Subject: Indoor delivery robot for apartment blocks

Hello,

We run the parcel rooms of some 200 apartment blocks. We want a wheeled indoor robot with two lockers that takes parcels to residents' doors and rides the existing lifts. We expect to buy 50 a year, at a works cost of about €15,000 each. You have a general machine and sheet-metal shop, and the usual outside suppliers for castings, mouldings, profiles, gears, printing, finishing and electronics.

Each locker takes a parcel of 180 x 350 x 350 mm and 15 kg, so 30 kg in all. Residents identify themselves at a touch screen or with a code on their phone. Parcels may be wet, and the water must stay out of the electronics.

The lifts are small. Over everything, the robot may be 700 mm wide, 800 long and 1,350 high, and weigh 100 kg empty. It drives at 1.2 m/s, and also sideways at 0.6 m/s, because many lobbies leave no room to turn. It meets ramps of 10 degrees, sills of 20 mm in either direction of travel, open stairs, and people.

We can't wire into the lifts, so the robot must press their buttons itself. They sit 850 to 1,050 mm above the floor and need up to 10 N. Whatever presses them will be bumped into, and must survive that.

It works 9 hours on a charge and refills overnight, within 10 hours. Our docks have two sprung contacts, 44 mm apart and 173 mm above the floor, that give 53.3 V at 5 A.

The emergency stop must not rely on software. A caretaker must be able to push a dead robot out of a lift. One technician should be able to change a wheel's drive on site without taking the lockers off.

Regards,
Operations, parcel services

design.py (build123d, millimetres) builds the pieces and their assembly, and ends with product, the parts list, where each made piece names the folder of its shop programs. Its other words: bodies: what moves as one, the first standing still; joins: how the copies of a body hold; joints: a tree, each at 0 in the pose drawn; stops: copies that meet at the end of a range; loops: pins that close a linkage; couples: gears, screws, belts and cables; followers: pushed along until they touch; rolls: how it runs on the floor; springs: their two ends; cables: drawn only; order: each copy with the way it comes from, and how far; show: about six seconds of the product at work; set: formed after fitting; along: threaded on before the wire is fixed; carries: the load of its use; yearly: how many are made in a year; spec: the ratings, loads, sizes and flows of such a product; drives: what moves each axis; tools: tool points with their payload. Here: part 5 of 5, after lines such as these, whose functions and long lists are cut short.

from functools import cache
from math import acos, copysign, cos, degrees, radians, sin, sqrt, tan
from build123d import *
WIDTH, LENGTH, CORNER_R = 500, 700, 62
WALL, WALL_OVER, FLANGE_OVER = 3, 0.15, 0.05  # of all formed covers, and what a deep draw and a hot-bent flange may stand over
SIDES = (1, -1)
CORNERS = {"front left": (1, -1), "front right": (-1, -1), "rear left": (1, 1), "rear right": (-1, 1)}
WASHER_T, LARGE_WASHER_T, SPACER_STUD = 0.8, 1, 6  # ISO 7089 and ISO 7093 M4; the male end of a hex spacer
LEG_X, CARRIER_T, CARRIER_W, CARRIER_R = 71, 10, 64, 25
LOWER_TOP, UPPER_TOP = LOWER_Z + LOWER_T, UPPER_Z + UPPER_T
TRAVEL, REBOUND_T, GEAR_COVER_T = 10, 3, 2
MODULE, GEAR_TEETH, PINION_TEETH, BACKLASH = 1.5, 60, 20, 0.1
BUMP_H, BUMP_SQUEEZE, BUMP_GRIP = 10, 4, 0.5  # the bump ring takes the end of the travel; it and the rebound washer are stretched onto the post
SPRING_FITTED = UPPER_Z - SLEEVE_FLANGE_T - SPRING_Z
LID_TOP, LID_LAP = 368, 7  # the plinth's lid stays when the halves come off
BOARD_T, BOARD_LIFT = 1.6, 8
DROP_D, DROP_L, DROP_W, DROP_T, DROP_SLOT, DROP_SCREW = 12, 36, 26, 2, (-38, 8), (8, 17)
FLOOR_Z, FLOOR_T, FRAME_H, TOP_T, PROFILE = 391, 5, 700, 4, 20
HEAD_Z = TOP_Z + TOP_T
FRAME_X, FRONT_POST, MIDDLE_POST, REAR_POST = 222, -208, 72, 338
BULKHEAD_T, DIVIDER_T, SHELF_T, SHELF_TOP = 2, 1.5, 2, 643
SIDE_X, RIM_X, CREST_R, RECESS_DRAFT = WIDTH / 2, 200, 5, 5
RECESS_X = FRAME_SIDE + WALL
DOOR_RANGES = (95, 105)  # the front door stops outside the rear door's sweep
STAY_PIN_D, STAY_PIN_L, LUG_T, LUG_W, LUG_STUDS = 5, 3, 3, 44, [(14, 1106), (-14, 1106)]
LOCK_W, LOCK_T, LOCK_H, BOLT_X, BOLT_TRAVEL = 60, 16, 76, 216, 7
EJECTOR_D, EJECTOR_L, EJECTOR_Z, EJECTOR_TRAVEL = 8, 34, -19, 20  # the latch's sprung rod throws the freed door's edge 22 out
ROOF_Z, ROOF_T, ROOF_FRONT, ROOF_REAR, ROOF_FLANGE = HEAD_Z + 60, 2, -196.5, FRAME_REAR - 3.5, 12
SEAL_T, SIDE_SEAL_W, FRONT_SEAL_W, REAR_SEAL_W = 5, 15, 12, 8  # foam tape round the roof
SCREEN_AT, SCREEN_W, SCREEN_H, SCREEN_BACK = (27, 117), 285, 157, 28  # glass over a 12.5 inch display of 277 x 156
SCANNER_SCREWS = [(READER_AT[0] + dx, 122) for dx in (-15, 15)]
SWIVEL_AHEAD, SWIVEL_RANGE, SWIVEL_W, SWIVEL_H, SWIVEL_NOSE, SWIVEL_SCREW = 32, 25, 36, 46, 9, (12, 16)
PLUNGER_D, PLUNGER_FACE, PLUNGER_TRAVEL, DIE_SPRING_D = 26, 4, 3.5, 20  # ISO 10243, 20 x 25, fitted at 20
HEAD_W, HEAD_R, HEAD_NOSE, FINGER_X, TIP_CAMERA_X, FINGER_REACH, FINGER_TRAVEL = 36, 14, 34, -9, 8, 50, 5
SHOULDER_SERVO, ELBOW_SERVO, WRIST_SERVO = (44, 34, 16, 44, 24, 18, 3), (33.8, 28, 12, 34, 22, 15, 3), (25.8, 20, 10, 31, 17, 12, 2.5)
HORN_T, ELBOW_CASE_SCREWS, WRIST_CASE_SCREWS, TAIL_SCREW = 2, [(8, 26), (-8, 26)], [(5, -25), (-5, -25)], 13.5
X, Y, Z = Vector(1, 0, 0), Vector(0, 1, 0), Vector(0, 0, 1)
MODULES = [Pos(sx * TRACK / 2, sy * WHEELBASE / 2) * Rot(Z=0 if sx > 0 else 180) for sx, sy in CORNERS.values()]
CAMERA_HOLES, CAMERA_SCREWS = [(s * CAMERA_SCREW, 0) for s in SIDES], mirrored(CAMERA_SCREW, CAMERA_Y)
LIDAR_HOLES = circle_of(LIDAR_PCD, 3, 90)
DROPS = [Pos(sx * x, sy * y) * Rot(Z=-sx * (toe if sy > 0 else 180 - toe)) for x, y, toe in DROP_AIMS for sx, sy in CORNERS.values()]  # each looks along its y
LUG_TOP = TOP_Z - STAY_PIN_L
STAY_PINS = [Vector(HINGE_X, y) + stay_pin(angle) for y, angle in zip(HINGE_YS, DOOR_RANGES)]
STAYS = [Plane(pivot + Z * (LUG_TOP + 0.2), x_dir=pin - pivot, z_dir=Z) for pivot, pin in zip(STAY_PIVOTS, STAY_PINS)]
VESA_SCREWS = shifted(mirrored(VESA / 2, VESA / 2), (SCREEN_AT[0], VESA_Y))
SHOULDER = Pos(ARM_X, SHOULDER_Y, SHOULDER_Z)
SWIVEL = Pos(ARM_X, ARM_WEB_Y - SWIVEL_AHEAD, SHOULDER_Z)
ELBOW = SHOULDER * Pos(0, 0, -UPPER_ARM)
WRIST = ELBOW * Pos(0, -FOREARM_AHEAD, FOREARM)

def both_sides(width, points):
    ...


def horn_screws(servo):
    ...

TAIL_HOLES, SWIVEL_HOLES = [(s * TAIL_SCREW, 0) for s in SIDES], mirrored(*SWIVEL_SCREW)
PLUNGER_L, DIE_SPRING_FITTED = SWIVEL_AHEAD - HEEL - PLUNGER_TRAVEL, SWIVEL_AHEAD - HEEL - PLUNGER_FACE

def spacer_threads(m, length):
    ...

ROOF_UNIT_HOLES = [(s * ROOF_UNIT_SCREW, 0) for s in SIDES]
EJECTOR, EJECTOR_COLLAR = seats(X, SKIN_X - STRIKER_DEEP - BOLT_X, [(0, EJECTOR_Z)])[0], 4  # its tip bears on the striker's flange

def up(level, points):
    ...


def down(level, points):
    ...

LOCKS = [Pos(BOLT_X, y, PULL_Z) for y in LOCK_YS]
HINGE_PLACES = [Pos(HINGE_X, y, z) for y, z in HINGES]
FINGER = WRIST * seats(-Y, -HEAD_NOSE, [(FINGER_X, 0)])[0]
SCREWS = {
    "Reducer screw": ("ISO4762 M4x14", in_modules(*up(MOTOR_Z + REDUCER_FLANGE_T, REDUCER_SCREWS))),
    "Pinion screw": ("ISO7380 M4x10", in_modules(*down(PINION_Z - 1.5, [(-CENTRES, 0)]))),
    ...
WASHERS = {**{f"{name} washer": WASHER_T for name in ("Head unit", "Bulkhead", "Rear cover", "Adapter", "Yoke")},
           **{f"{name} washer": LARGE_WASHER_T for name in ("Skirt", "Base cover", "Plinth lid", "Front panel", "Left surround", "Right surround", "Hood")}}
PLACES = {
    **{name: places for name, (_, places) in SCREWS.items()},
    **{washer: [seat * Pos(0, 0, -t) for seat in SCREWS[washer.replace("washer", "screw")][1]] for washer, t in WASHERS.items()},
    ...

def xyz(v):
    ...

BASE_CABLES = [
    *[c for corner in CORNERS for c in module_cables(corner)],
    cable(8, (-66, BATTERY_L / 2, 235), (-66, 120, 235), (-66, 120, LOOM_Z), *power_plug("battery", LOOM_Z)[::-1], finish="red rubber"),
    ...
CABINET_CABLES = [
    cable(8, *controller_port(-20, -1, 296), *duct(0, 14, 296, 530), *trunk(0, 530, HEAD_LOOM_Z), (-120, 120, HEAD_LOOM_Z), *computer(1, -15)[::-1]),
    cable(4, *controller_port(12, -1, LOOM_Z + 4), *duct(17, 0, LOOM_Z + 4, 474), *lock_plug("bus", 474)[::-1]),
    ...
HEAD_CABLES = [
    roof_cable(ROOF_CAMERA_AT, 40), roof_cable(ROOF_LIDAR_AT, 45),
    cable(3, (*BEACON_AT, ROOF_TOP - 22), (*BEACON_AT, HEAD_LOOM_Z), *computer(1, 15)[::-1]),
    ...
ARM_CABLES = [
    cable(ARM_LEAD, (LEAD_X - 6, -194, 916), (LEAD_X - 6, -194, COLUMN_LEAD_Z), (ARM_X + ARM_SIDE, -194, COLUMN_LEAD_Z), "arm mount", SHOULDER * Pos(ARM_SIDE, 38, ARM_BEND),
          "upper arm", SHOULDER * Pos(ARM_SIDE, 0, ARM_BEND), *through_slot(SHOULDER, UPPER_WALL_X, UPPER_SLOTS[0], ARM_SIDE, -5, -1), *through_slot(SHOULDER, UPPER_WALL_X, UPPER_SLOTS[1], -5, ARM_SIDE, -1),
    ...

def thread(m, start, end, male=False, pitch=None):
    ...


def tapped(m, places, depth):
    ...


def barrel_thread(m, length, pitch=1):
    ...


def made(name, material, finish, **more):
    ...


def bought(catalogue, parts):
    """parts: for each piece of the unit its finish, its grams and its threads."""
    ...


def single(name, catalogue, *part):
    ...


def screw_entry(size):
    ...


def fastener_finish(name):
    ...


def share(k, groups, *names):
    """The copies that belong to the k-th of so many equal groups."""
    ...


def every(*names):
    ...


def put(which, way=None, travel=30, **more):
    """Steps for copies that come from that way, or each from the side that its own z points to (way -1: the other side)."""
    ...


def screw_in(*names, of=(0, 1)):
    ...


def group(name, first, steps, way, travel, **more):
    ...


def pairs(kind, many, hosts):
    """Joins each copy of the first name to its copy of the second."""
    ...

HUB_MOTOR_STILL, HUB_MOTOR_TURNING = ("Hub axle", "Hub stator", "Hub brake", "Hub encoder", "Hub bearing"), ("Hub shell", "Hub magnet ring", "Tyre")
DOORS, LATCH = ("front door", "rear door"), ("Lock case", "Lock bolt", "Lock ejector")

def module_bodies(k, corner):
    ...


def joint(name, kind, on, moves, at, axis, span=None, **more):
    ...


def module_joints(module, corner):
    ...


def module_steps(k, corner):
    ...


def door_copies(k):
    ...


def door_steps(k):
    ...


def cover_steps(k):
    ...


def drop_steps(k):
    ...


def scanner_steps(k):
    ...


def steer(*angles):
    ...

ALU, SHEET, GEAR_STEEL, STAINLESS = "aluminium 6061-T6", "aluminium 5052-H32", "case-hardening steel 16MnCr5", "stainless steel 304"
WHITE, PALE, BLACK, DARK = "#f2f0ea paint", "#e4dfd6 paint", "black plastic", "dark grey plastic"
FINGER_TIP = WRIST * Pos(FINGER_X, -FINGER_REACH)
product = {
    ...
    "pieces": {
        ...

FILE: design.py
        **made("Plinth lid", "ABS", BLACK), **made("Drop bracket", SHEET, "aluminium"),
        **made("Blue lens", "resin", "#30c0ff plastic", folder="lamp_lens"), **made("Red lens", "resin", "#e02028 plastic", folder="lamp_lens"),
        **single("Battery", "lithium battery pack 48 V 35 Ah with BMS, CAN, thermistor, 40 A fuse and on-off input", BLACK, 9800),
        **single("Contactor", "DC contactor 48 V 100 A, 24 V coil, with mirror contact", BLACK, 220),
        **single("Safety relay", "configurable safety relay 24 V, with inputs for stop button, two scanners and two interlocks, feedback inputs, instant and timed outputs", "yellow plastic", 200),
        **single("Motion controller", "motion controller 24 V with CAN, Ethernet, USB and IMU", "aluminium", 220),
        **single("Servo drive", "two-axis servo drive 48 V, 10 A rated, 30 A peak, CAN, with safe torque off and a separately fed brake output", "black paint", 280),
        **single("Drop sensor", "time-of-flight distance sensor M12, 24 V, 1 m, 10 ms", BLACK, 15, barrel_thread(DROP_D, DROP_L)),
        **single("Drop sensor nut", "panel nut M12 x 1", "nickel", 3, [thread(DROP_D, (0, 0, 0), (0, 0, 4), pitch=1)]),
        **single("Lidar", "2D lidar 24 V 3 W, 270 degrees", BLACK, 160, tapped(3, down(0, LIDAR_HOLES), 8)),
        **single("Flank scanner", "2D area scanner 24 V 3 W, 180 degrees, with selectable fields and two switched outputs", BLACK, 160, tapped(3, down(0, LIDAR_HOLES), 8)),
        **made("Scanner bracket", SHEET, "aluminium"), **made("Corner rod", "free-cutting steel 11SMnPb30", "blackened steel"),
        **made("Camera window", "acrylic", "clear"), "Window nut": {"bought": "ISO4032 M3"},
        **bought("stereo depth camera USB 5 V", {"Depth camera": ("aluminium", 105, tapped(4, up(0, CAMERA_HOLES), 8)), "Depth camera glass": (BLACK, 5)}),
        **single("Lamp strip", "LED strip 12 V 1 W, self-adhesive", "white plastic", 3),
        **single("Cover spacer", "hex spacer M4 x 40 + 6, male-female", "zinc steel", 12, spacer_threads(4, LID_TOP - WALL - UPPER_TOP)),
        **single("Board support", "self-adhesive board support 12 x 8, nylon", "white plastic", 1),
        "Board standoff": {"bought": "STANDOFF M3x10"}, "Cover standoff": {"bought": "STANDOFF M4x12"}, **{name: {"bought": "CLINCH M4"} for name in ("Flap nut", "Hood nut", "Scanner bracket nut")},
        # cabinet
        **made("Cabinet floor", SHEET, "black paint"), **made("Frame post", "aluminium 6063-T6", "aluminium"), **made("Top plate", SHEET, "aluminium"),
        **made("Front bulkhead", SHEET, "aluminium"), **made("Shelf", SHEET, "aluminium"), **made("Divider", SHEET, "aluminium"), **made("Lock board", "FR4", "green plastic"),
        **made("Left surround", "ABS", "#f2f0ea plastic"), **made("Right surround", "ABS", "#f2f0ea plastic"), **made("Front door", SHEET, WHITE), **made("Rear door", SHEET, WHITE),
        **made("Lower panel", SHEET, WHITE), **made("Door stiffener", SHEET, "aluminium"), **made("Door pull", "PA12", BLACK), **made("Striker", STAINLESS, "stainless steel"),
        **made("Door stay", STAINLESS, "stainless steel"), **made("Stay lug", STAINLESS, "stainless steel"), **made("Front liner", SHEET, "aluminium"), **made("Rear liner", SHEET, "aluminium"),
        **made("Front drip tray", "ABS", DARK), **made("Rear drip tray", "ABS", DARK),
        **made("Front panel", "PC", "#08080a plastic"), **made("Screen hood", "ABS", "#1c1c1e plastic"), **made("Screen bracket", SHEET, "aluminium"),
        **made("Roof", SHEET, "black paint"), **made("Rear cover", SHEET, WHITE),
        **single("Slot nut", "T-slot nut M4 for 20 mm profile, slot 6, with sprung ball", "zinc steel", 2.5, [thread(4, (0, 0, -0.6), (0, 0, -5.4))]),
        **{name: {"bought": "STUD M4x10", "finish": WHITE} for name in ("Hinge stud", "Lug stud")}, "Lock stud": {"bought": "STUD M4x22"},
        **{name: {"bought": "ISO4032 M4"} for name in ("Hinge nut", "Lug nut", "Lock case nut")}, "Striker nut": {"bought": "ISO4032 M6"}, "Striker washer": {"bought": "ISO7089 M6"},
        **single("Striker bolt", "carriage bolt M6 x 12, DIN 603, stainless", "stainless steel", 5.5, [thread(6, (0, 0, -4), (0, 0, -12), male=True)]),
        **bought("shoulder screw 5 x 3, M4, hardened steel", {name: ("blackened steel", 3, [thread(4, (0, 0, 0), (0, 0, -6), male=True)]) for name in ("Stay pivot", "Stay pin")}),
        **{name: {"bought": "blind rivet 4 x 8, dome, aluminium, grip 3 to 5", "finish": "aluminium", "grams": 0.7, "set": True} for name in ("Divider rivet", "Shelf rivet", "Liner foot rivet", "Fork rivet")},
        "Liner top rivet": {"bought": "blind rivet 4 x 10, dome, aluminium, grip 5 to 7", "finish": "aluminium", "grams": 0.8, "set": True},
        **single("Grommet", "rubber cable bush 12 x 16, for 2 mm sheet", "black rubber", 1),
        **single("Cable clip", "self-adhesive stand-off cable clip 13 x 30, nylon", "white plastic", 2), **single("Trunk clamp", "self-adhesive flat cable clamp 38 x 9, nylon", "white plastic", 4),
        **single("Arm lead bush", "rubber cable bush 12 x 16", "black rubber", 1), **single("Deck grommet", "rubber cable bush 10 x 14, for 6 mm plate", "black rubber", 1),
        **single("Brake converter", "DC converter 48 V to 24 V 5 A", "aluminium", 250), **single("Logic converter", "DC converter 48 V to 12 V 10 A", "aluminium", 250),
        **single("Arm converter", "DC converter 48 V to 12 V 10 A", "aluminium", 250), **single("Amplifier", "audio amplifier 12 V 2 x 5 W", "aluminium", 120),
        **single("Arm relay", "relay module 24 V coil, force-guided contacts, two 16 A in series and a mirror contact", "yellow plastic", 90),
        **single("Back-up battery", "back-up battery 24 V 0.8 Ah NiMH, with charger and 3 A fuse", BLACK, 330),
        **single("Computer", "fanless computer 12 V 25 W", "black paint", 900), **single("Router", "4G and Wi-Fi router 12 V 5 W", DARK, 220),
        **single("Lock board spacer", "hex spacer M3 x 8 + 6, male-female", "brass", 1.5, spacer_threads(3, BOARD_LIFT)),
        **single("Roof spacer", "hex spacer M4 x 60 + 6, male-female", "zinc steel", 18, spacer_threads(4, ROOF_Z - HEAD_Z)),
        **bought("solenoid latch 12 V 1 A, locked without power, with door switch, release lever and a sprung ejector of 20 mm, 10 to 5 N", {
            "Lock case": ("zinc steel", 140), "Lock bolt": ("steel", 10), "Lock ejector": ("steel", 14)}),
        **bought("concealed hinge 70 mm, 120 degrees, stainless", {"Hinge base": ("stainless steel", 45), "Hinge leaf": ("stainless steel", 35)}),
        **single("Door buffer", "self-adhesive foam buffer 12 x 13", "black foam", 0.5),
        **{name: {"bought": f"self-adhesive EPDM foam tape {width} x {SEAL_T}", "finish": "black foam", "grams": grams}
           for name, width, grams in (("Side seal", SIDE_SEAL_W, 6), ("Front seal", FRONT_SEAL_W, 3), ("Rear seal", REAR_SEAL_W, 2))},
        **single("Panel standoff", "blind clinch standoff M4 x 15", WHITE, 3, tapped(4, up(SIDE_X - RECESS_X, [(0, 0)]), 11)),
        **single("Release lock", "key lock M16 for a Bowden cable", "chrome", 35, barrel_thread(16, 24)),
        **single("Panel nut", "panel nut M16 x 1", "nickel", 3, [thread(16, (0, 0, 0), (0, 0, 3), pitch=1)]),
        **single("Screen", "open-frame touch screen 12.5 inch, 12 V 8 W, VESA 75", "#2a2c30 plastic", 1100, tapped(4, down(-SCREEN_BACK, VESA_SCREWS), 8)),
        **bought("code reader USB 5 V with red light", {"Code reader": (BLACK, 110, tapped(4, down(-SCREEN_BACK, SCANNER_SCREWS), 8)), "Code reader window": ("#f03050 plastic", 10)}),
        **bought("camera USB 5 V in a housing with foot gasket", {"Roof camera": (BLACK, 90, tapped(3, down(0, ROOF_UNIT_HOLES), 8)), "Roof camera face": ("#e8e8e8 plastic", 5)}),
        **bought("2D lidar 5 V 2 W, 360 degrees, with foot gasket", {"Roof lidar": ("aluminium", 170, tapped(3, down(0, ROOF_UNIT_HOLES), 8)), "Roof lidar window": ("#20304a plastic", 10)}),
        **single("Antenna", "4G and Wi-Fi antenna, low housing with foot gasket", BLACK, 90, tapped(3, down(0, ROOF_UNIT_HOLES), 8)),
        **bought("LED beacon M16, 12 V 1 W", {"Beacon": (BLACK, 25, barrel_thread(16, 22)), "Beacon lens": ("#b02020 plastic", 10)}),
        **bought("emergency stop button 22 mm, two contacts, 24 V", {"Stop button": (BLACK, 35, barrel_thread(22, 20, 1.5)), "Stop button head": ("#b02020 plastic", 12)}),
        **single("Stop button nut", "panel nut M22 x 1.5", BLACK, 3, [thread(22, (0, 0, 0), (0, 0, 5), pitch=1.5)]),
        **single("Push button", "push button M16, 24 V", "stainless steel", 15, barrel_thread(16, 24)),
        **single("Release switch", "key switch M16, 24 V 3 A, spring return, two contacts", "chrome", 30, barrel_thread(16, 24)),
        **single("Ultrasonic sensor", "ultrasonic sensor M16, 12 V, RS485", BLACK, 15, barrel_thread(16, 24)),
        **single("Charge socket", "GX16 panel socket, 3 pins, 125 V 7 A, with cap", "nickel", 14, barrel_thread(16, 16)),
        **single("Fan", "fan 50 mm 12 V 1 W", BLACK, 25), **single("Speaker", "loudspeaker 66 mm, 4 ohm 5 W", BLACK, 120),
        # arm
        **made("Arm bracket", SHEET, PALE), **made("Column cover", "PA12", PALE), **made("Shoulder block", ALU, "aluminium"), **made("Upper link", "aluminium 6063-T6", PALE),
        **made("Elbow yoke", ALU, "aluminium"), **made("Forearm", "aluminium 6063-T6", PALE), **made("Wrist head", "PA12", PALE),
        **made("Shoulder fork", SHEET, PALE), **made("Arm packer", SHEET, "aluminium"), **single("Column buffer", "self-adhesive rubber buffer 20 x 12", "black rubber", 4),
        **made("Swivel housing", ALU, "aluminium"), **made("Swivel plunger", "brass C360", "brass"), "Swivel pin": {"bought": "ISO2338 8x45"},
        **single("Swivel bush", "wrapped flanged bush 8 x 10 x 9.5, PTFE-lined", "tin-plated steel", 2.5),
        **single("Swivel spring", "die spring ISO 10243, 20 x 25, medium load, 98 N/mm, free length 25", "blue paint", 22),
        "Parking magnet": {"bought": "MAGNET 10x3"}, **single("Magnet keeper", "self-adhesive steel disc 15 x 0.5", "zinc steel", 0.7),
        **single("Arm adapter", "servo bus adapter 12 V 10 A, with USB hub", DARK, 30),
        **bought("bus servo 12 V, 12 Nm stall, with idler", {"Shoulder servo": (BLACK, 190, tapped(4, up(SHOULDER_SERVO[3], TAIL_HOLES), 10)),
                                                      "Shoulder horn": ("aluminium", 15, tapped(3, both_sides(SHOULDER_SERVO[0] + 2 * HORN_T, horn_screws(SHOULDER_SERVO)), 5))}),
        **bought("bus servo 12 V, 5.4 Nm stall, with idler", {"Elbow servo": (BLACK, 75, tapped(3, both_sides(ELBOW_SERVO[0], ELBOW_CASE_SCREWS), 7)),
                                                      "Elbow horn": ("aluminium", 12, tapped(3, both_sides(ELBOW_SERVO[0] + 2 * HORN_T, horn_screws(ELBOW_SERVO)), 5))}),
        **bought("bus servo 12 V, 1.5 Nm stall, with idler", {"Wrist servo": (BLACK, 35, tapped(2.5, both_sides(WRIST_SERVO[0], [(y, -z) for y, z in WRIST_CASE_SCREWS]), 7)),
                                                      "Wrist horn": ("aluminium", 6, tapped(2.5, both_sides(WRIST_SERVO[0] + 2 * HORN_T, horn_screws(WRIST_SERVO)), 5))}),
        **bought("plunger switch 10 mm, 5 V, 5 mm sprung travel", {"Touch switch": ("nickel", 6), "Finger": (DARK, 2)}),
        **single("Link grommet", "oval rubber grommet 24 x 10, for 3 mm sheet", "black rubber", 1), **single("Forearm grommet", "oval rubber grommet 24 x 10, for 2 mm sheet", "black rubber", 1),
        **single("Tip camera", "camera module 14 x 14 x 18, 5 V", BLACK, 8),
        **{name: {**screw_entry(size), "finish": fastener_finish(name)} for name, (size, _) in SCREWS.items()},
        **{name: {**({"bought": "ISO7089 M4"} if t == WASHER_T else {"bought": "large washer ISO 7093 M4, 12 x 1", "grams": 0.8}), "finish": fastener_finish(name)} for name, t in WASHERS.items()},
    },
    "bodies": {
        "frame": [],
        **{body: names for k, corner in enumerate(CORNERS) for body, names in module_bodies(k, corner).items()},
        **{door: [*door_copies(k), *share(k, 2, "Hinge leaf", "Hinge nut")] for k, door in enumerate(DOORS)},
        **{f"{door} bolt": share(k, 2, "Lock bolt") for k, door in enumerate(DOORS)},
        **{f"{door} ejector": share(k, 2, "Lock ejector") for k, door in enumerate(DOORS)},
        **{f"{door} stay": share(k, 2, "Door stay") for k, door in enumerate(DOORS)},
        "arm mount": every("Shoulder block", "Swivel bush", "Shoulder servo", "Shoulder screw"),
        "swivel plunger": every("Swivel plunger"),
        "upper arm": every("Shoulder horn", "Shoulder fork", "Fork rivet", "Upper link", "Shoulder horn screw", "Elbow servo", "Elbow case screw", "Link grommet", "Parking magnet"),
        "forearm": every("Elbow horn", "Elbow yoke", "Elbow horn screw", "Forearm", "Yoke screw", "Yoke washer", "Wrist servo", "Wrist case screw", "Forearm grommet", "Magnet keeper"),
        "wrist": every("Wrist horn", "Wrist head", "Wrist horn screw", "Touch switch", "Tip camera"),
        "finger": every("Finger"),
    },
    "joins": [
        *[join for many, hosts in (("Guide bush", "Steering housing"), ("Kingpin bearing outer", "Steering housing"), ("Kingpin bearing inner", "Kingpin"), ("Stop pin", "Steering gear"),
                                   ("V-ring", "Kingpin"), ("Bump ring", "Guide post"), ("Rebound washer", "Guide post"),
                                   ("Board standoff", "Power tray"), ("Flap nut", "Battery tray"), ("Cover standoff", "Upper deck"), ("Hood nut", "Screen bracket"),
                                   ("Scanner bracket nut", "Scanner bracket"), ("Swivel bush", "Shoulder block"), ("Swivel pin", "Swivel housing"),
                                   ("Panel standoff", "Lower panel"), ("Arm lead bush", "Right surround"), ("Deck grommet", "Lower deck"), ("Link grommet", "Upper link"), ("Forearm grommet", "Forearm"))
          for join in pairs("press", many, hosts)],
        *[[copy, door_copies(k)[0], "press"] for k in (0, 1) for copy in share(k, 2, "Hinge stud", "Lug stud")],
        *[[copy, sheet, "press"] for k, sheet in enumerate(("Front bulkhead-1", "Divider-1")) for copy in share(k, 2, "Lock stud")],
        *[[copy, door_copies(k)[0], "glue"] for k in (0, 1) for copy in share(k, 2, "Door stiffener", "Door pull", "Striker", "Door buffer")],
        *[join for many, hosts in (("Encoder ring", "Kingpin"), ("Lamp strip", "Base cover"), ("Cable duct", "Cabinet floor"), ("Touch switch", "Wrist head"), ("Tip camera", "Wrist head"),
                                   ("Cable clip", "Front bulkhead"), ("Side seal", "Roof"), ("Front seal", "Roof"), ("Rear seal", "Rear cover"), ("Column buffer", "Column cover"),
                                   ("Parking magnet", "Upper link"), ("Magnet keeper", "Forearm")) for join in pairs("glue", many, hosts)],
        *[[copy, "Shelf-1", "rests"] for copy in every("Front drip tray", "Rear drip tray")],
        *[[copy, tray, "glue"] for k, tray in enumerate(every("Battery tray", "Power tray")) for copy in share(k, 2, "Battery pad")], ["Board support-1", "Power tray-1", "glue"],
        *[[copy, "Divider-2", "glue"] for copy in every("Trunk clamp")],
        *[[copy, sheet, "press"] for copy, sheet in zip(every("Grommet"), ("Front bulkhead-1", "Front bulkhead-1", "Shelf-1"))],
    ],
    "joints": [
        *[j for module, corner in zip(MODULES, CORNERS) for j in module_joints(module, corner)],
        *[joint(f"{door} bolt", "slide", "frame", f"{door} bolt", LOCKS[k], Z, (0, BOLT_TRAVEL)) for k, door in enumerate(DOORS)],  # a spring in the latch drops it
        *[joint(door, "hinge", "frame", door, HINGE_PLACES[2 * k], Z, (0, DOOR_RANGES[k]), after={f"{door} bolt": BOLT_TRAVEL}, holds_by="hand") for k, door in enumerate(DOORS)],
        *[joint(f"{door} ejector", "slide", "frame", f"{door} ejector", LOCKS[k] * EJECTOR, X, (0, EJECTOR_TRAVEL)) for k, door in enumerate(DOORS)],  # its spring is inside the latch
        *[joint(f"{door} stay", "hinge", door, f"{door} stay", STAYS[k].location, Z) for k, door in enumerate(DOORS)],
        joint("swivel", "hinge", "frame", "arm mount", SWIVEL, Z, (-SWIVEL_RANGE, SWIVEL_RANGE), holds_by=every("Swivel plunger", "Shoulder block")),
        joint("swivel plunger", "slide", "frame", "swivel plunger", PLACES["Swivel plunger"][0], Y, (0, PLUNGER_TRAVEL)),
        joint("shoulder", "hinge", "arm mount", "upper arm", SHOULDER, -X, (0, 180), after={"elbow": 30}),  # folded, the wrist lies against the shoulder: the elbow opens first
        joint("elbow", "hinge", "upper arm", "forearm", ELBOW, X, (0, 175)),
        joint("wrist", "hinge", "forearm", "wrist", WRIST, X, (-190, 10), after={"elbow": 30}),  # 100 degrees each way from the forearm's line
        joint("finger", "slide", "wrist", "finger", FINGER, Y, (0, FINGER_TRAVEL), holds_by="load"),  # the button pushes it in, the switch's own spring out
    ],
    "stops": [
        *[{"joint": f"{corner} suspension", "at": at, "between": [f"{moving}-{k + 1}", f"{fixed}-{2 * k + 1}"]}
          for k, corner in enumerate(CORNERS) for at, moving, fixed in ((-TRAVEL, "Gear cover", "Rebound washer"), (TRAVEL - BUMP_SQUEEZE, "Steering housing", "Bump ring"))],
        *[{"joint": door, "at": DOOR_RANGES[k], "between": share(k, 2, "Door stay", "Stay pin")} for k, door in enumerate(DOORS)],
        *[{"joint": "swivel", "at": s * SWIVEL_RANGE, "between": every("Shoulder block", "Swivel housing")} for s in SIDES],
        {"joint": "elbow", "at": 0, "between": ["Magnet keeper-1", "Parking magnet-1"]},  # the magnet keeps the arm folded without power, with about 0.8 N m
    ],
    "loops": [{"between": [f"{door} stay", "frame"], "type": "slot", "at": xyz(STAY_PINS[k] + Z * (LUG_TOP + STAY_PIN_L / 2)), "axis": [0, 0, 1], "along": xyz(STAYS[k].x_dir)}
              for k, door in enumerate(DOORS)],
    "couples": [{"follows": f"{corner} pinion", "drive": f"{corner} steering", "ratio": -GEAR_TEETH / PINION_TEETH, "between": share(k, 4, "Steering pinion", "Steering gear")}
                for k, corner in enumerate(CORNERS)],
    "followers": [*[{"joint": f"{door} ejector", "between": share(k, 2, "Lock ejector", "Striker"), "toward": 1} for k, door in enumerate(DOORS)],
                  {"joint": "swivel plunger", "between": every("Swivel plunger", "Shoulder block"), "toward": -1}],
    "springs": [*[{"copy": copy, "from": [f"{list(CORNERS)[n // 2]} module", xyz(seat.position)], "to": ["frame", xyz(seat.position + Z * SPRING_FITTED)]}
                  for n, (copy, seat) in enumerate(zip(every("Suspension spring"), PLACES["Suspension spring"]))],
                *[{"copy": "Swivel spring-1", "from": ["swivel plunger", xyz(seat.position)], "to": ["frame", xyz(seat.position + Y * DIE_SPRING_FITTED)]} for seat in PLACES["Swivel spring"]]],
    "rolls": {"along": [0, -1, 0], "wheels": [[f"{corner} wheel", f"Tyre-{k + 1}"] for k, corner in enumerate(CORNERS)]},
    # Loaded, it tips sideways at 0.35 g. Drives and brakes give 6 N m (0.24 g) under way and 15 only at a crawl, over a sill; it goes 1.2 m/s along its length and 0.6 m/s sideways, but 0.5 m/s down a ramp.
    # The servos are rated at a third of their stall torque
    "drives": [
        *[{"joint": f"{corner} wheel", "by": share(k, 4, "Hub stator", "Hub magnet ring"), "rated": 6, "peak": 15, "speed": 810, "brake": True} for k, corner in enumerate(CORNERS)],
        *[{"joint": f"{corner} steering", "by": share(k, 4, "Steering reducer", "Steering shaft"), "rated": 10, "peak": 20, "speed": 120} for k, corner in enumerate(CORNERS)],
        *[{"joint": f"{door} bolt", "by": share(k, 2, "Lock case", "Lock bolt"), "rated": 10, "peak": 15, "speed": 100} for k, door in enumerate(DOORS)],
        *[{"joint": name.lower(), "by": every(f"{name} servo", f"{name} horn"), "rated": rated, "peak": peak, "speed": speed}
          for name, rated, peak, speed in (("Shoulder", 4, 9, 60), ("Elbow", 1.8, 4, 60), ("Wrist", 0.5, 1.2, 90))],
    ],
    # The arm carries nothing: it presses buttons level, with up to 10 N. Half a kilogram at full reach asks as much of the shoulder
    "tools": [{"on": "Finger-1", "at": xyz(FINGER_TIP.position), "payload_kg": 0.5}, {"on": "Shelf-1", "at": [0, MIDDLE_POST, SHELF_TOP], "payload_kg": 30}],
    "carries": [{"on": ["Shelf-1"], "newtons": 300}],

    # Rails. 48 V, 30 A peak: battery, with its own 40 A fuse -> power board. The power button switches the battery's BMS on and off.
    #   53.3 V, 5 A in: dock plates and charge socket, each on a plug and blocking diodes of its own, so that neither makes the other live -> 7.5 A fuse -> battery.
    #     That leaves the pack room for what braking returns. Each inlet's volts go through 10 k to an input of the motion controller, and the pack reports current and charge by CAN.
    #   48 V switched: contactor -> four servo drives (15 A fuse each; per corner the hub motor, its brake and encoder in one cable through the kingpin,
    #     the steering motor and the ring encoder in one each) and the arm converter (5 A fuse).
    #     The safety relay first charges this rail through the board's 68 ohm resistor, and closes the contactor 1.5 s later.
    #   48 V unswitched, 7.5 A fuse: brake converter and logic converter.
    #   24 V, 5 A, brake converter: back-up battery's charger, safety relay with two flank scanners and the coils of contactor and arm relay
    #     -> motion controller with two lidars, two depth cameras and eight drop sensors -> the drives' logic, in the CAN cable.
    #   24 V, 1.5 A, brake rail: only through the safety relay's contacts -> the drives' torque-off inputs and brake outputs, in the yellow cable.
    #   24 V, back-up battery: brake release switch, for as long as its key is held turned -> a core of the yellow cable -> a diode at each brake coil. It needs no other supply and no software.
    #   12 V, 10 A, logic converter: computer (screen, code reader, roof camera and lidar, router, beacon, fans)
    #     and lock board (two latches, eight lamps, two ultrasonic sensors, amplifier and speakers).
    #   12 V, 10 A, arm converter: arm relay -> bus adapter -> one 5 mm lead (2 x 1 mm2, bus, switch and a screened USB pair with its 5 V) that bends beside each joint,
    #     with a branch to the shoulder, elbow and wrist servo and one to touch switch and tip camera.
    # The stop button's two contacts go to the safety relay. Its instant contacts drop the arm relay, which cuts the servos' rail whatever the software does: no stop starts a move.
    #   The arm then sinks against its gearing under its own 0.6 kg, 9 N at 40 from the elbow. The drives brake at once; after 0.6 s timed contacts drop the brake rail,
    #   which takes the torque off and closes the brakes, and open contactor and precharge. It resets only if the mirror contacts of contactor and arm relay have closed.
    #   While it folds, the elbow's current is limited to 0.6 N m in the last 30 degrees; it opens with its rated torque, which pulls the keeper off the parking magnet.
    # Three more inputs of the safety relay stop the wheels in the same way, and keep the brake rail open while they last:
    #   a flank scanner's field, which lies 85 above the floor along the whole side and reaches 250 beyond the body while the robot goes sideways or spins;
    #   the charge socket's third pin, which the charger's plug bridges to minus, live or not;
    #   the release switch's second contact, so that a stuck switch keeps the robot from starting and is reported.
    # Energy: 1510 Wh of the pack's 1680 are used. It draws 164 W under way (brakes 40, traction 28, all else 96): 9.2 h without a halt, 11.6 h if it stands half the time.
    # Data: computer -> motion controller (Ethernet) -> servo drives, battery and lock board (CAN), and the scanners' field choice through the safety relay;
    #   computer -> bus adapter (USB).
    "cables": [*BASE_CABLES, *CABINET_CABLES, *HEAD_CABLES, *ARM_CABLES],
    "order": [
        # chassis
        {"put": every("Lower deck")}, *put(every("Deck grommet")), *put(every("Deck web"), Z), *screw_in("Web foot screw"),
        *[step for k in range(len(DROPS)) for step in drop_steps(k)], *screw_in("Drop bracket screw"),
        # power
        *group("battery tray", every("Battery tray"), [*put(every("Flap nut")), *put(share(0, 2, "Battery pad"), Z, 110),
                                                       *scanner_steps(0), *scanner_steps(1), *screw_in("Scanner bracket screw")], -Z, 30), *screw_in("Battery tray screw"),
        *put(every("Battery"), Z, 250),
        *group("power tray", every("Power tray"), [*put(every("Board standoff"), -Z, 70), *put(share(1, 2, "Battery pad"), -Z, 70),
                                                   *put(every("Board support")), *put(every("Power board")), *screw_in("Power board screw")], Z, 140), *screw_in("Power tray screw"),
        *put(every("Contactor", "Safety relay", "Motion controller"), Z, 140), *screw_in("Base unit screw"),
        *group("charge block", every("Charge block"), [*put(every("Charge contact")), *screw_in("Contact screw")], -Z, 30), *screw_in("Charge block screw"),
        *group("upper deck", every("Upper deck"), [*put(every("Cover standoff"), -Z), *put(every("Lidar", "Cabinet standoff", "Corner rod")), *put(every("Depth camera", "Depth camera glass"), -Z),
                                                   *screw_in("Lidar screw", "Depth camera screw", "Standoff foot screw", "Rod foot screw")], Z, 60),
        *screw_in("Web top screw"), *put(every("Servo drive", "Cover spacer"), Z, 80), *screw_in("Drive screw"),
        # wheel modules; each motor's plug goes through axle hole, nut and kingpin while the motor still lies beside its carrier, and the guard then closes the slot
        *[step for k, corner in enumerate(CORNERS) for step in module_steps(k, corner)], *screw_in("Guide foot screw", "Guide top screw"),
        *put(every(*HUB_MOTOR_STILL, *HUB_MOTOR_TURNING), travel=170), *put(every("Axle nut"), travel=15),
        *[{"put": share(k, 2, "Lead guard"), "path": [[0, 0, -4], [0, end * (CARRIER_W + 10), 0]]} for k, end in enumerate((-1, 1))], *screw_in("Lead guard screw"),
        *put(every("Lead cover"), travel=20), *put(every("Lead cover screw"), travel=50),
        *put(["Skirt-1"], -Y, LENGTH / 2), *put(["Skirt-2"], Y, LENGTH / 2), *screw_in("Skirt screw"), *put(every("Side flap")), *screw_in("Flap screw"),
        *put(every("Plinth lid"), Z, 40), *screw_in("Plinth lid screw"), *cover_steps(0), *cover_steps(1), *screw_in("Base cover screw"),
        # cabinet
        *group("cabinet frame", every("Cabinet floor"), [*put(every("Frame post")), *screw_in("Post foot screw")], Z, 30), *screw_in("Standoff top screw"),
        *put(every("Cable duct"), Z, 50),
        *put(every("Brake converter", "Logic converter", "Arm converter", "Arm relay", "Back-up battery", "Amplifier", "Lock board spacer")), *screw_in("Bay unit screw"),
        *put(every("Lock board")), *screw_in("Lock board screw"),
        *put(every("Slot nut"), Z, FRAME_H), *group("bulkhead", every("Front bulkhead"), put(share(0, 2, "Lock stud"), -1), -Y, 130), *screw_in("Bulkhead screw", "Rod top screw"),
        *put(every("Shelf"), Z, 500), *put(every("Shelf rivet")), *put(every("Grommet")),
        *group("divider", ["Divider-1"], put(share(1, 2, "Lock stud"), -1), Z, 480), *put(["Divider-2"], Z, 480), *screw_in("Divider screw"), *put(every("Divider rivet")),
        *put(every("Cable clip", "Trunk clamp")), *put(every("Front drip tray", "Rear drip tray"), Z, 480),
        *put(share(0, 2, *LATCH), -Y), *put(share(1, 2, *LATCH), Y), *put(every("Lock case nut")), *put(every("Top plate")), *screw_in("Post top screw"),
        # head and covers
        *group("screen", every("Screen bracket"), [*put(every("Hood nut")), *put(every("Screen")), *put(every("Code reader", "Code reader window")), *screw_in("Screen screw")], Z, 170),
        *screw_in("Screen bracket screw"), *put(every("Roof spacer", "Computer", "Router"), Z, 70), *screw_in("Head unit screw"), *put(every("Screen hood"), travel=130), *screw_in("Hood screw"),
        *put(every("Front panel"), -Y, 140), *screw_in("Front panel screw"),
        *put(every("Left surround"), X, 60), *screw_in("Left surround screw"), *put(every("Hinge base", "Hinge leaf"), X, 40), *screw_in("Front hinge screw", "Rear hinge screw"),
        *door_steps(0), *door_steps(1), *put(every("Hinge nut"), travel=8), *put(every("Stay pin")),
        *put(every("Front liner", "Rear liner"), -X), *put(every("Liner foot rivet", "Liner top rivet"), travel=15),
        *group("lower panel", every("Lower panel"), [*put(every("Panel standoff"), X), *put(every("Release lock")), *put(["Panel nut-1"])], X, 40), *screw_in("Lower panel screw"),
        *group("right surround", every("Right surround"), put(every("Arm lead bush")), -X, 60), *screw_in("Right surround screw"),
        *group("roof", every("Roof"), [*put(every("Side seal", "Front seal")), *put(every("Roof camera", "Roof camera face", "Roof lidar", "Roof lidar window", "Antenna")), *screw_in("Roof unit screw"),
                                       *put(every("Beacon", "Beacon lens", "Stop button", "Stop button head"), travel=50), *put(["Panel nut-2", "Stop button nut-1"], travel=50)], Z, 70), *screw_in("Roof screw"),
        *group("rear cover", every("Rear cover"), [*put(every("Fan", "Speaker", "Rear seal")), *screw_in("Rear unit screw"), *put(every("Push button", "Release switch", "Ultrasonic sensor", "Charge socket")),
                                                   *put(every("Panel nut")[2:])], Y, 40),
        *screw_in("Rear cover screw"),
        # arm
        *put(every("Arm packer"), -X), *put(every("Arm bracket"), -X), *screw_in("Arm bracket screw"), *put(every("Arm adapter")), *screw_in("Adapter screw"),
        *put(every("Column cover"), -Y, 80), *screw_in("Column screw"), *put(every("Column buffer")),
        *group("arm", every("Upper link"), [
            *put(every("Shoulder fork"), Y, 50), *put(every("Fork rivet", "Parking magnet", "Link grommet")),
            *put(every("Shoulder servo", "Shoulder horn"), Z, 50), *screw_in("Shoulder horn screw"), *put(every("Elbow servo", "Elbow horn"), -Z, 50), *screw_in("Elbow case screw"),
            *put(every("Elbow yoke"), -Y, 40), *screw_in("Elbow horn screw"),
            *group("forearm", every("Forearm"), [*put(every("Wrist servo", "Wrist horn"), Z, 40), *screw_in("Wrist case screw"), *put(every("Wrist head"), -Y, 40), *screw_in("Wrist horn screw"),
                                                 *put(every("Touch switch", "Finger")), *put(every("Tip camera", "Magnet keeper", "Forearm grommet"))], Z, 250),
            *screw_in("Yoke screw"), *group("shoulder block", every("Shoulder block"), put(every("Swivel bush")), Y, 30), *screw_in("Shoulder screw"),
            *put(every("Swivel housing"), Y), *put(every("Swivel pin"), Z, 50), *put(every("Swivel plunger")), *put(every("Swivel spring"))], -Y, 60),
        *screw_in("Swivel screw"),  # they reach their threads with the die spring free, and draw it down
    ],
    "show": [
        {"move": {"roll": 400}, "seconds": 1.2},
        {"move": steer(90, 90, 90, 90), "seconds": 0.8},
        {"move": {**steer(53, -53, -53, 53), "shoulder": 100, "elbow": 150, "wrist": -50}, "seconds": 1.4},
        {"move": {"finger": FINGER_TRAVEL}, "seconds": 0.3},
        {"move": {**steer(0, 0, 0, 0), "finger": 0, "shoulder": 0, "elbow": 0, "wrist": 0}, "seconds": 1.2},
        {"move": {f"{door} bolt": BOLT_TRAVEL for door in DOORS}, "seconds": 0.2},
        {"move": dict(zip(DOORS, DOOR_RANGES)), "seconds": 1.2},
    ],
    "spec": {"size": [714, 618, 1202], "grams": 80000,
             "volts": 48, "run_hours": 9,
             "loads": [{"on": "Finger-1", "newtons": 10, "way": [0, 1, 0], "at": xyz(FINGER_TIP.position)}, *[{"joint": door, "newtons": 100} for door in DOORS]]},
}
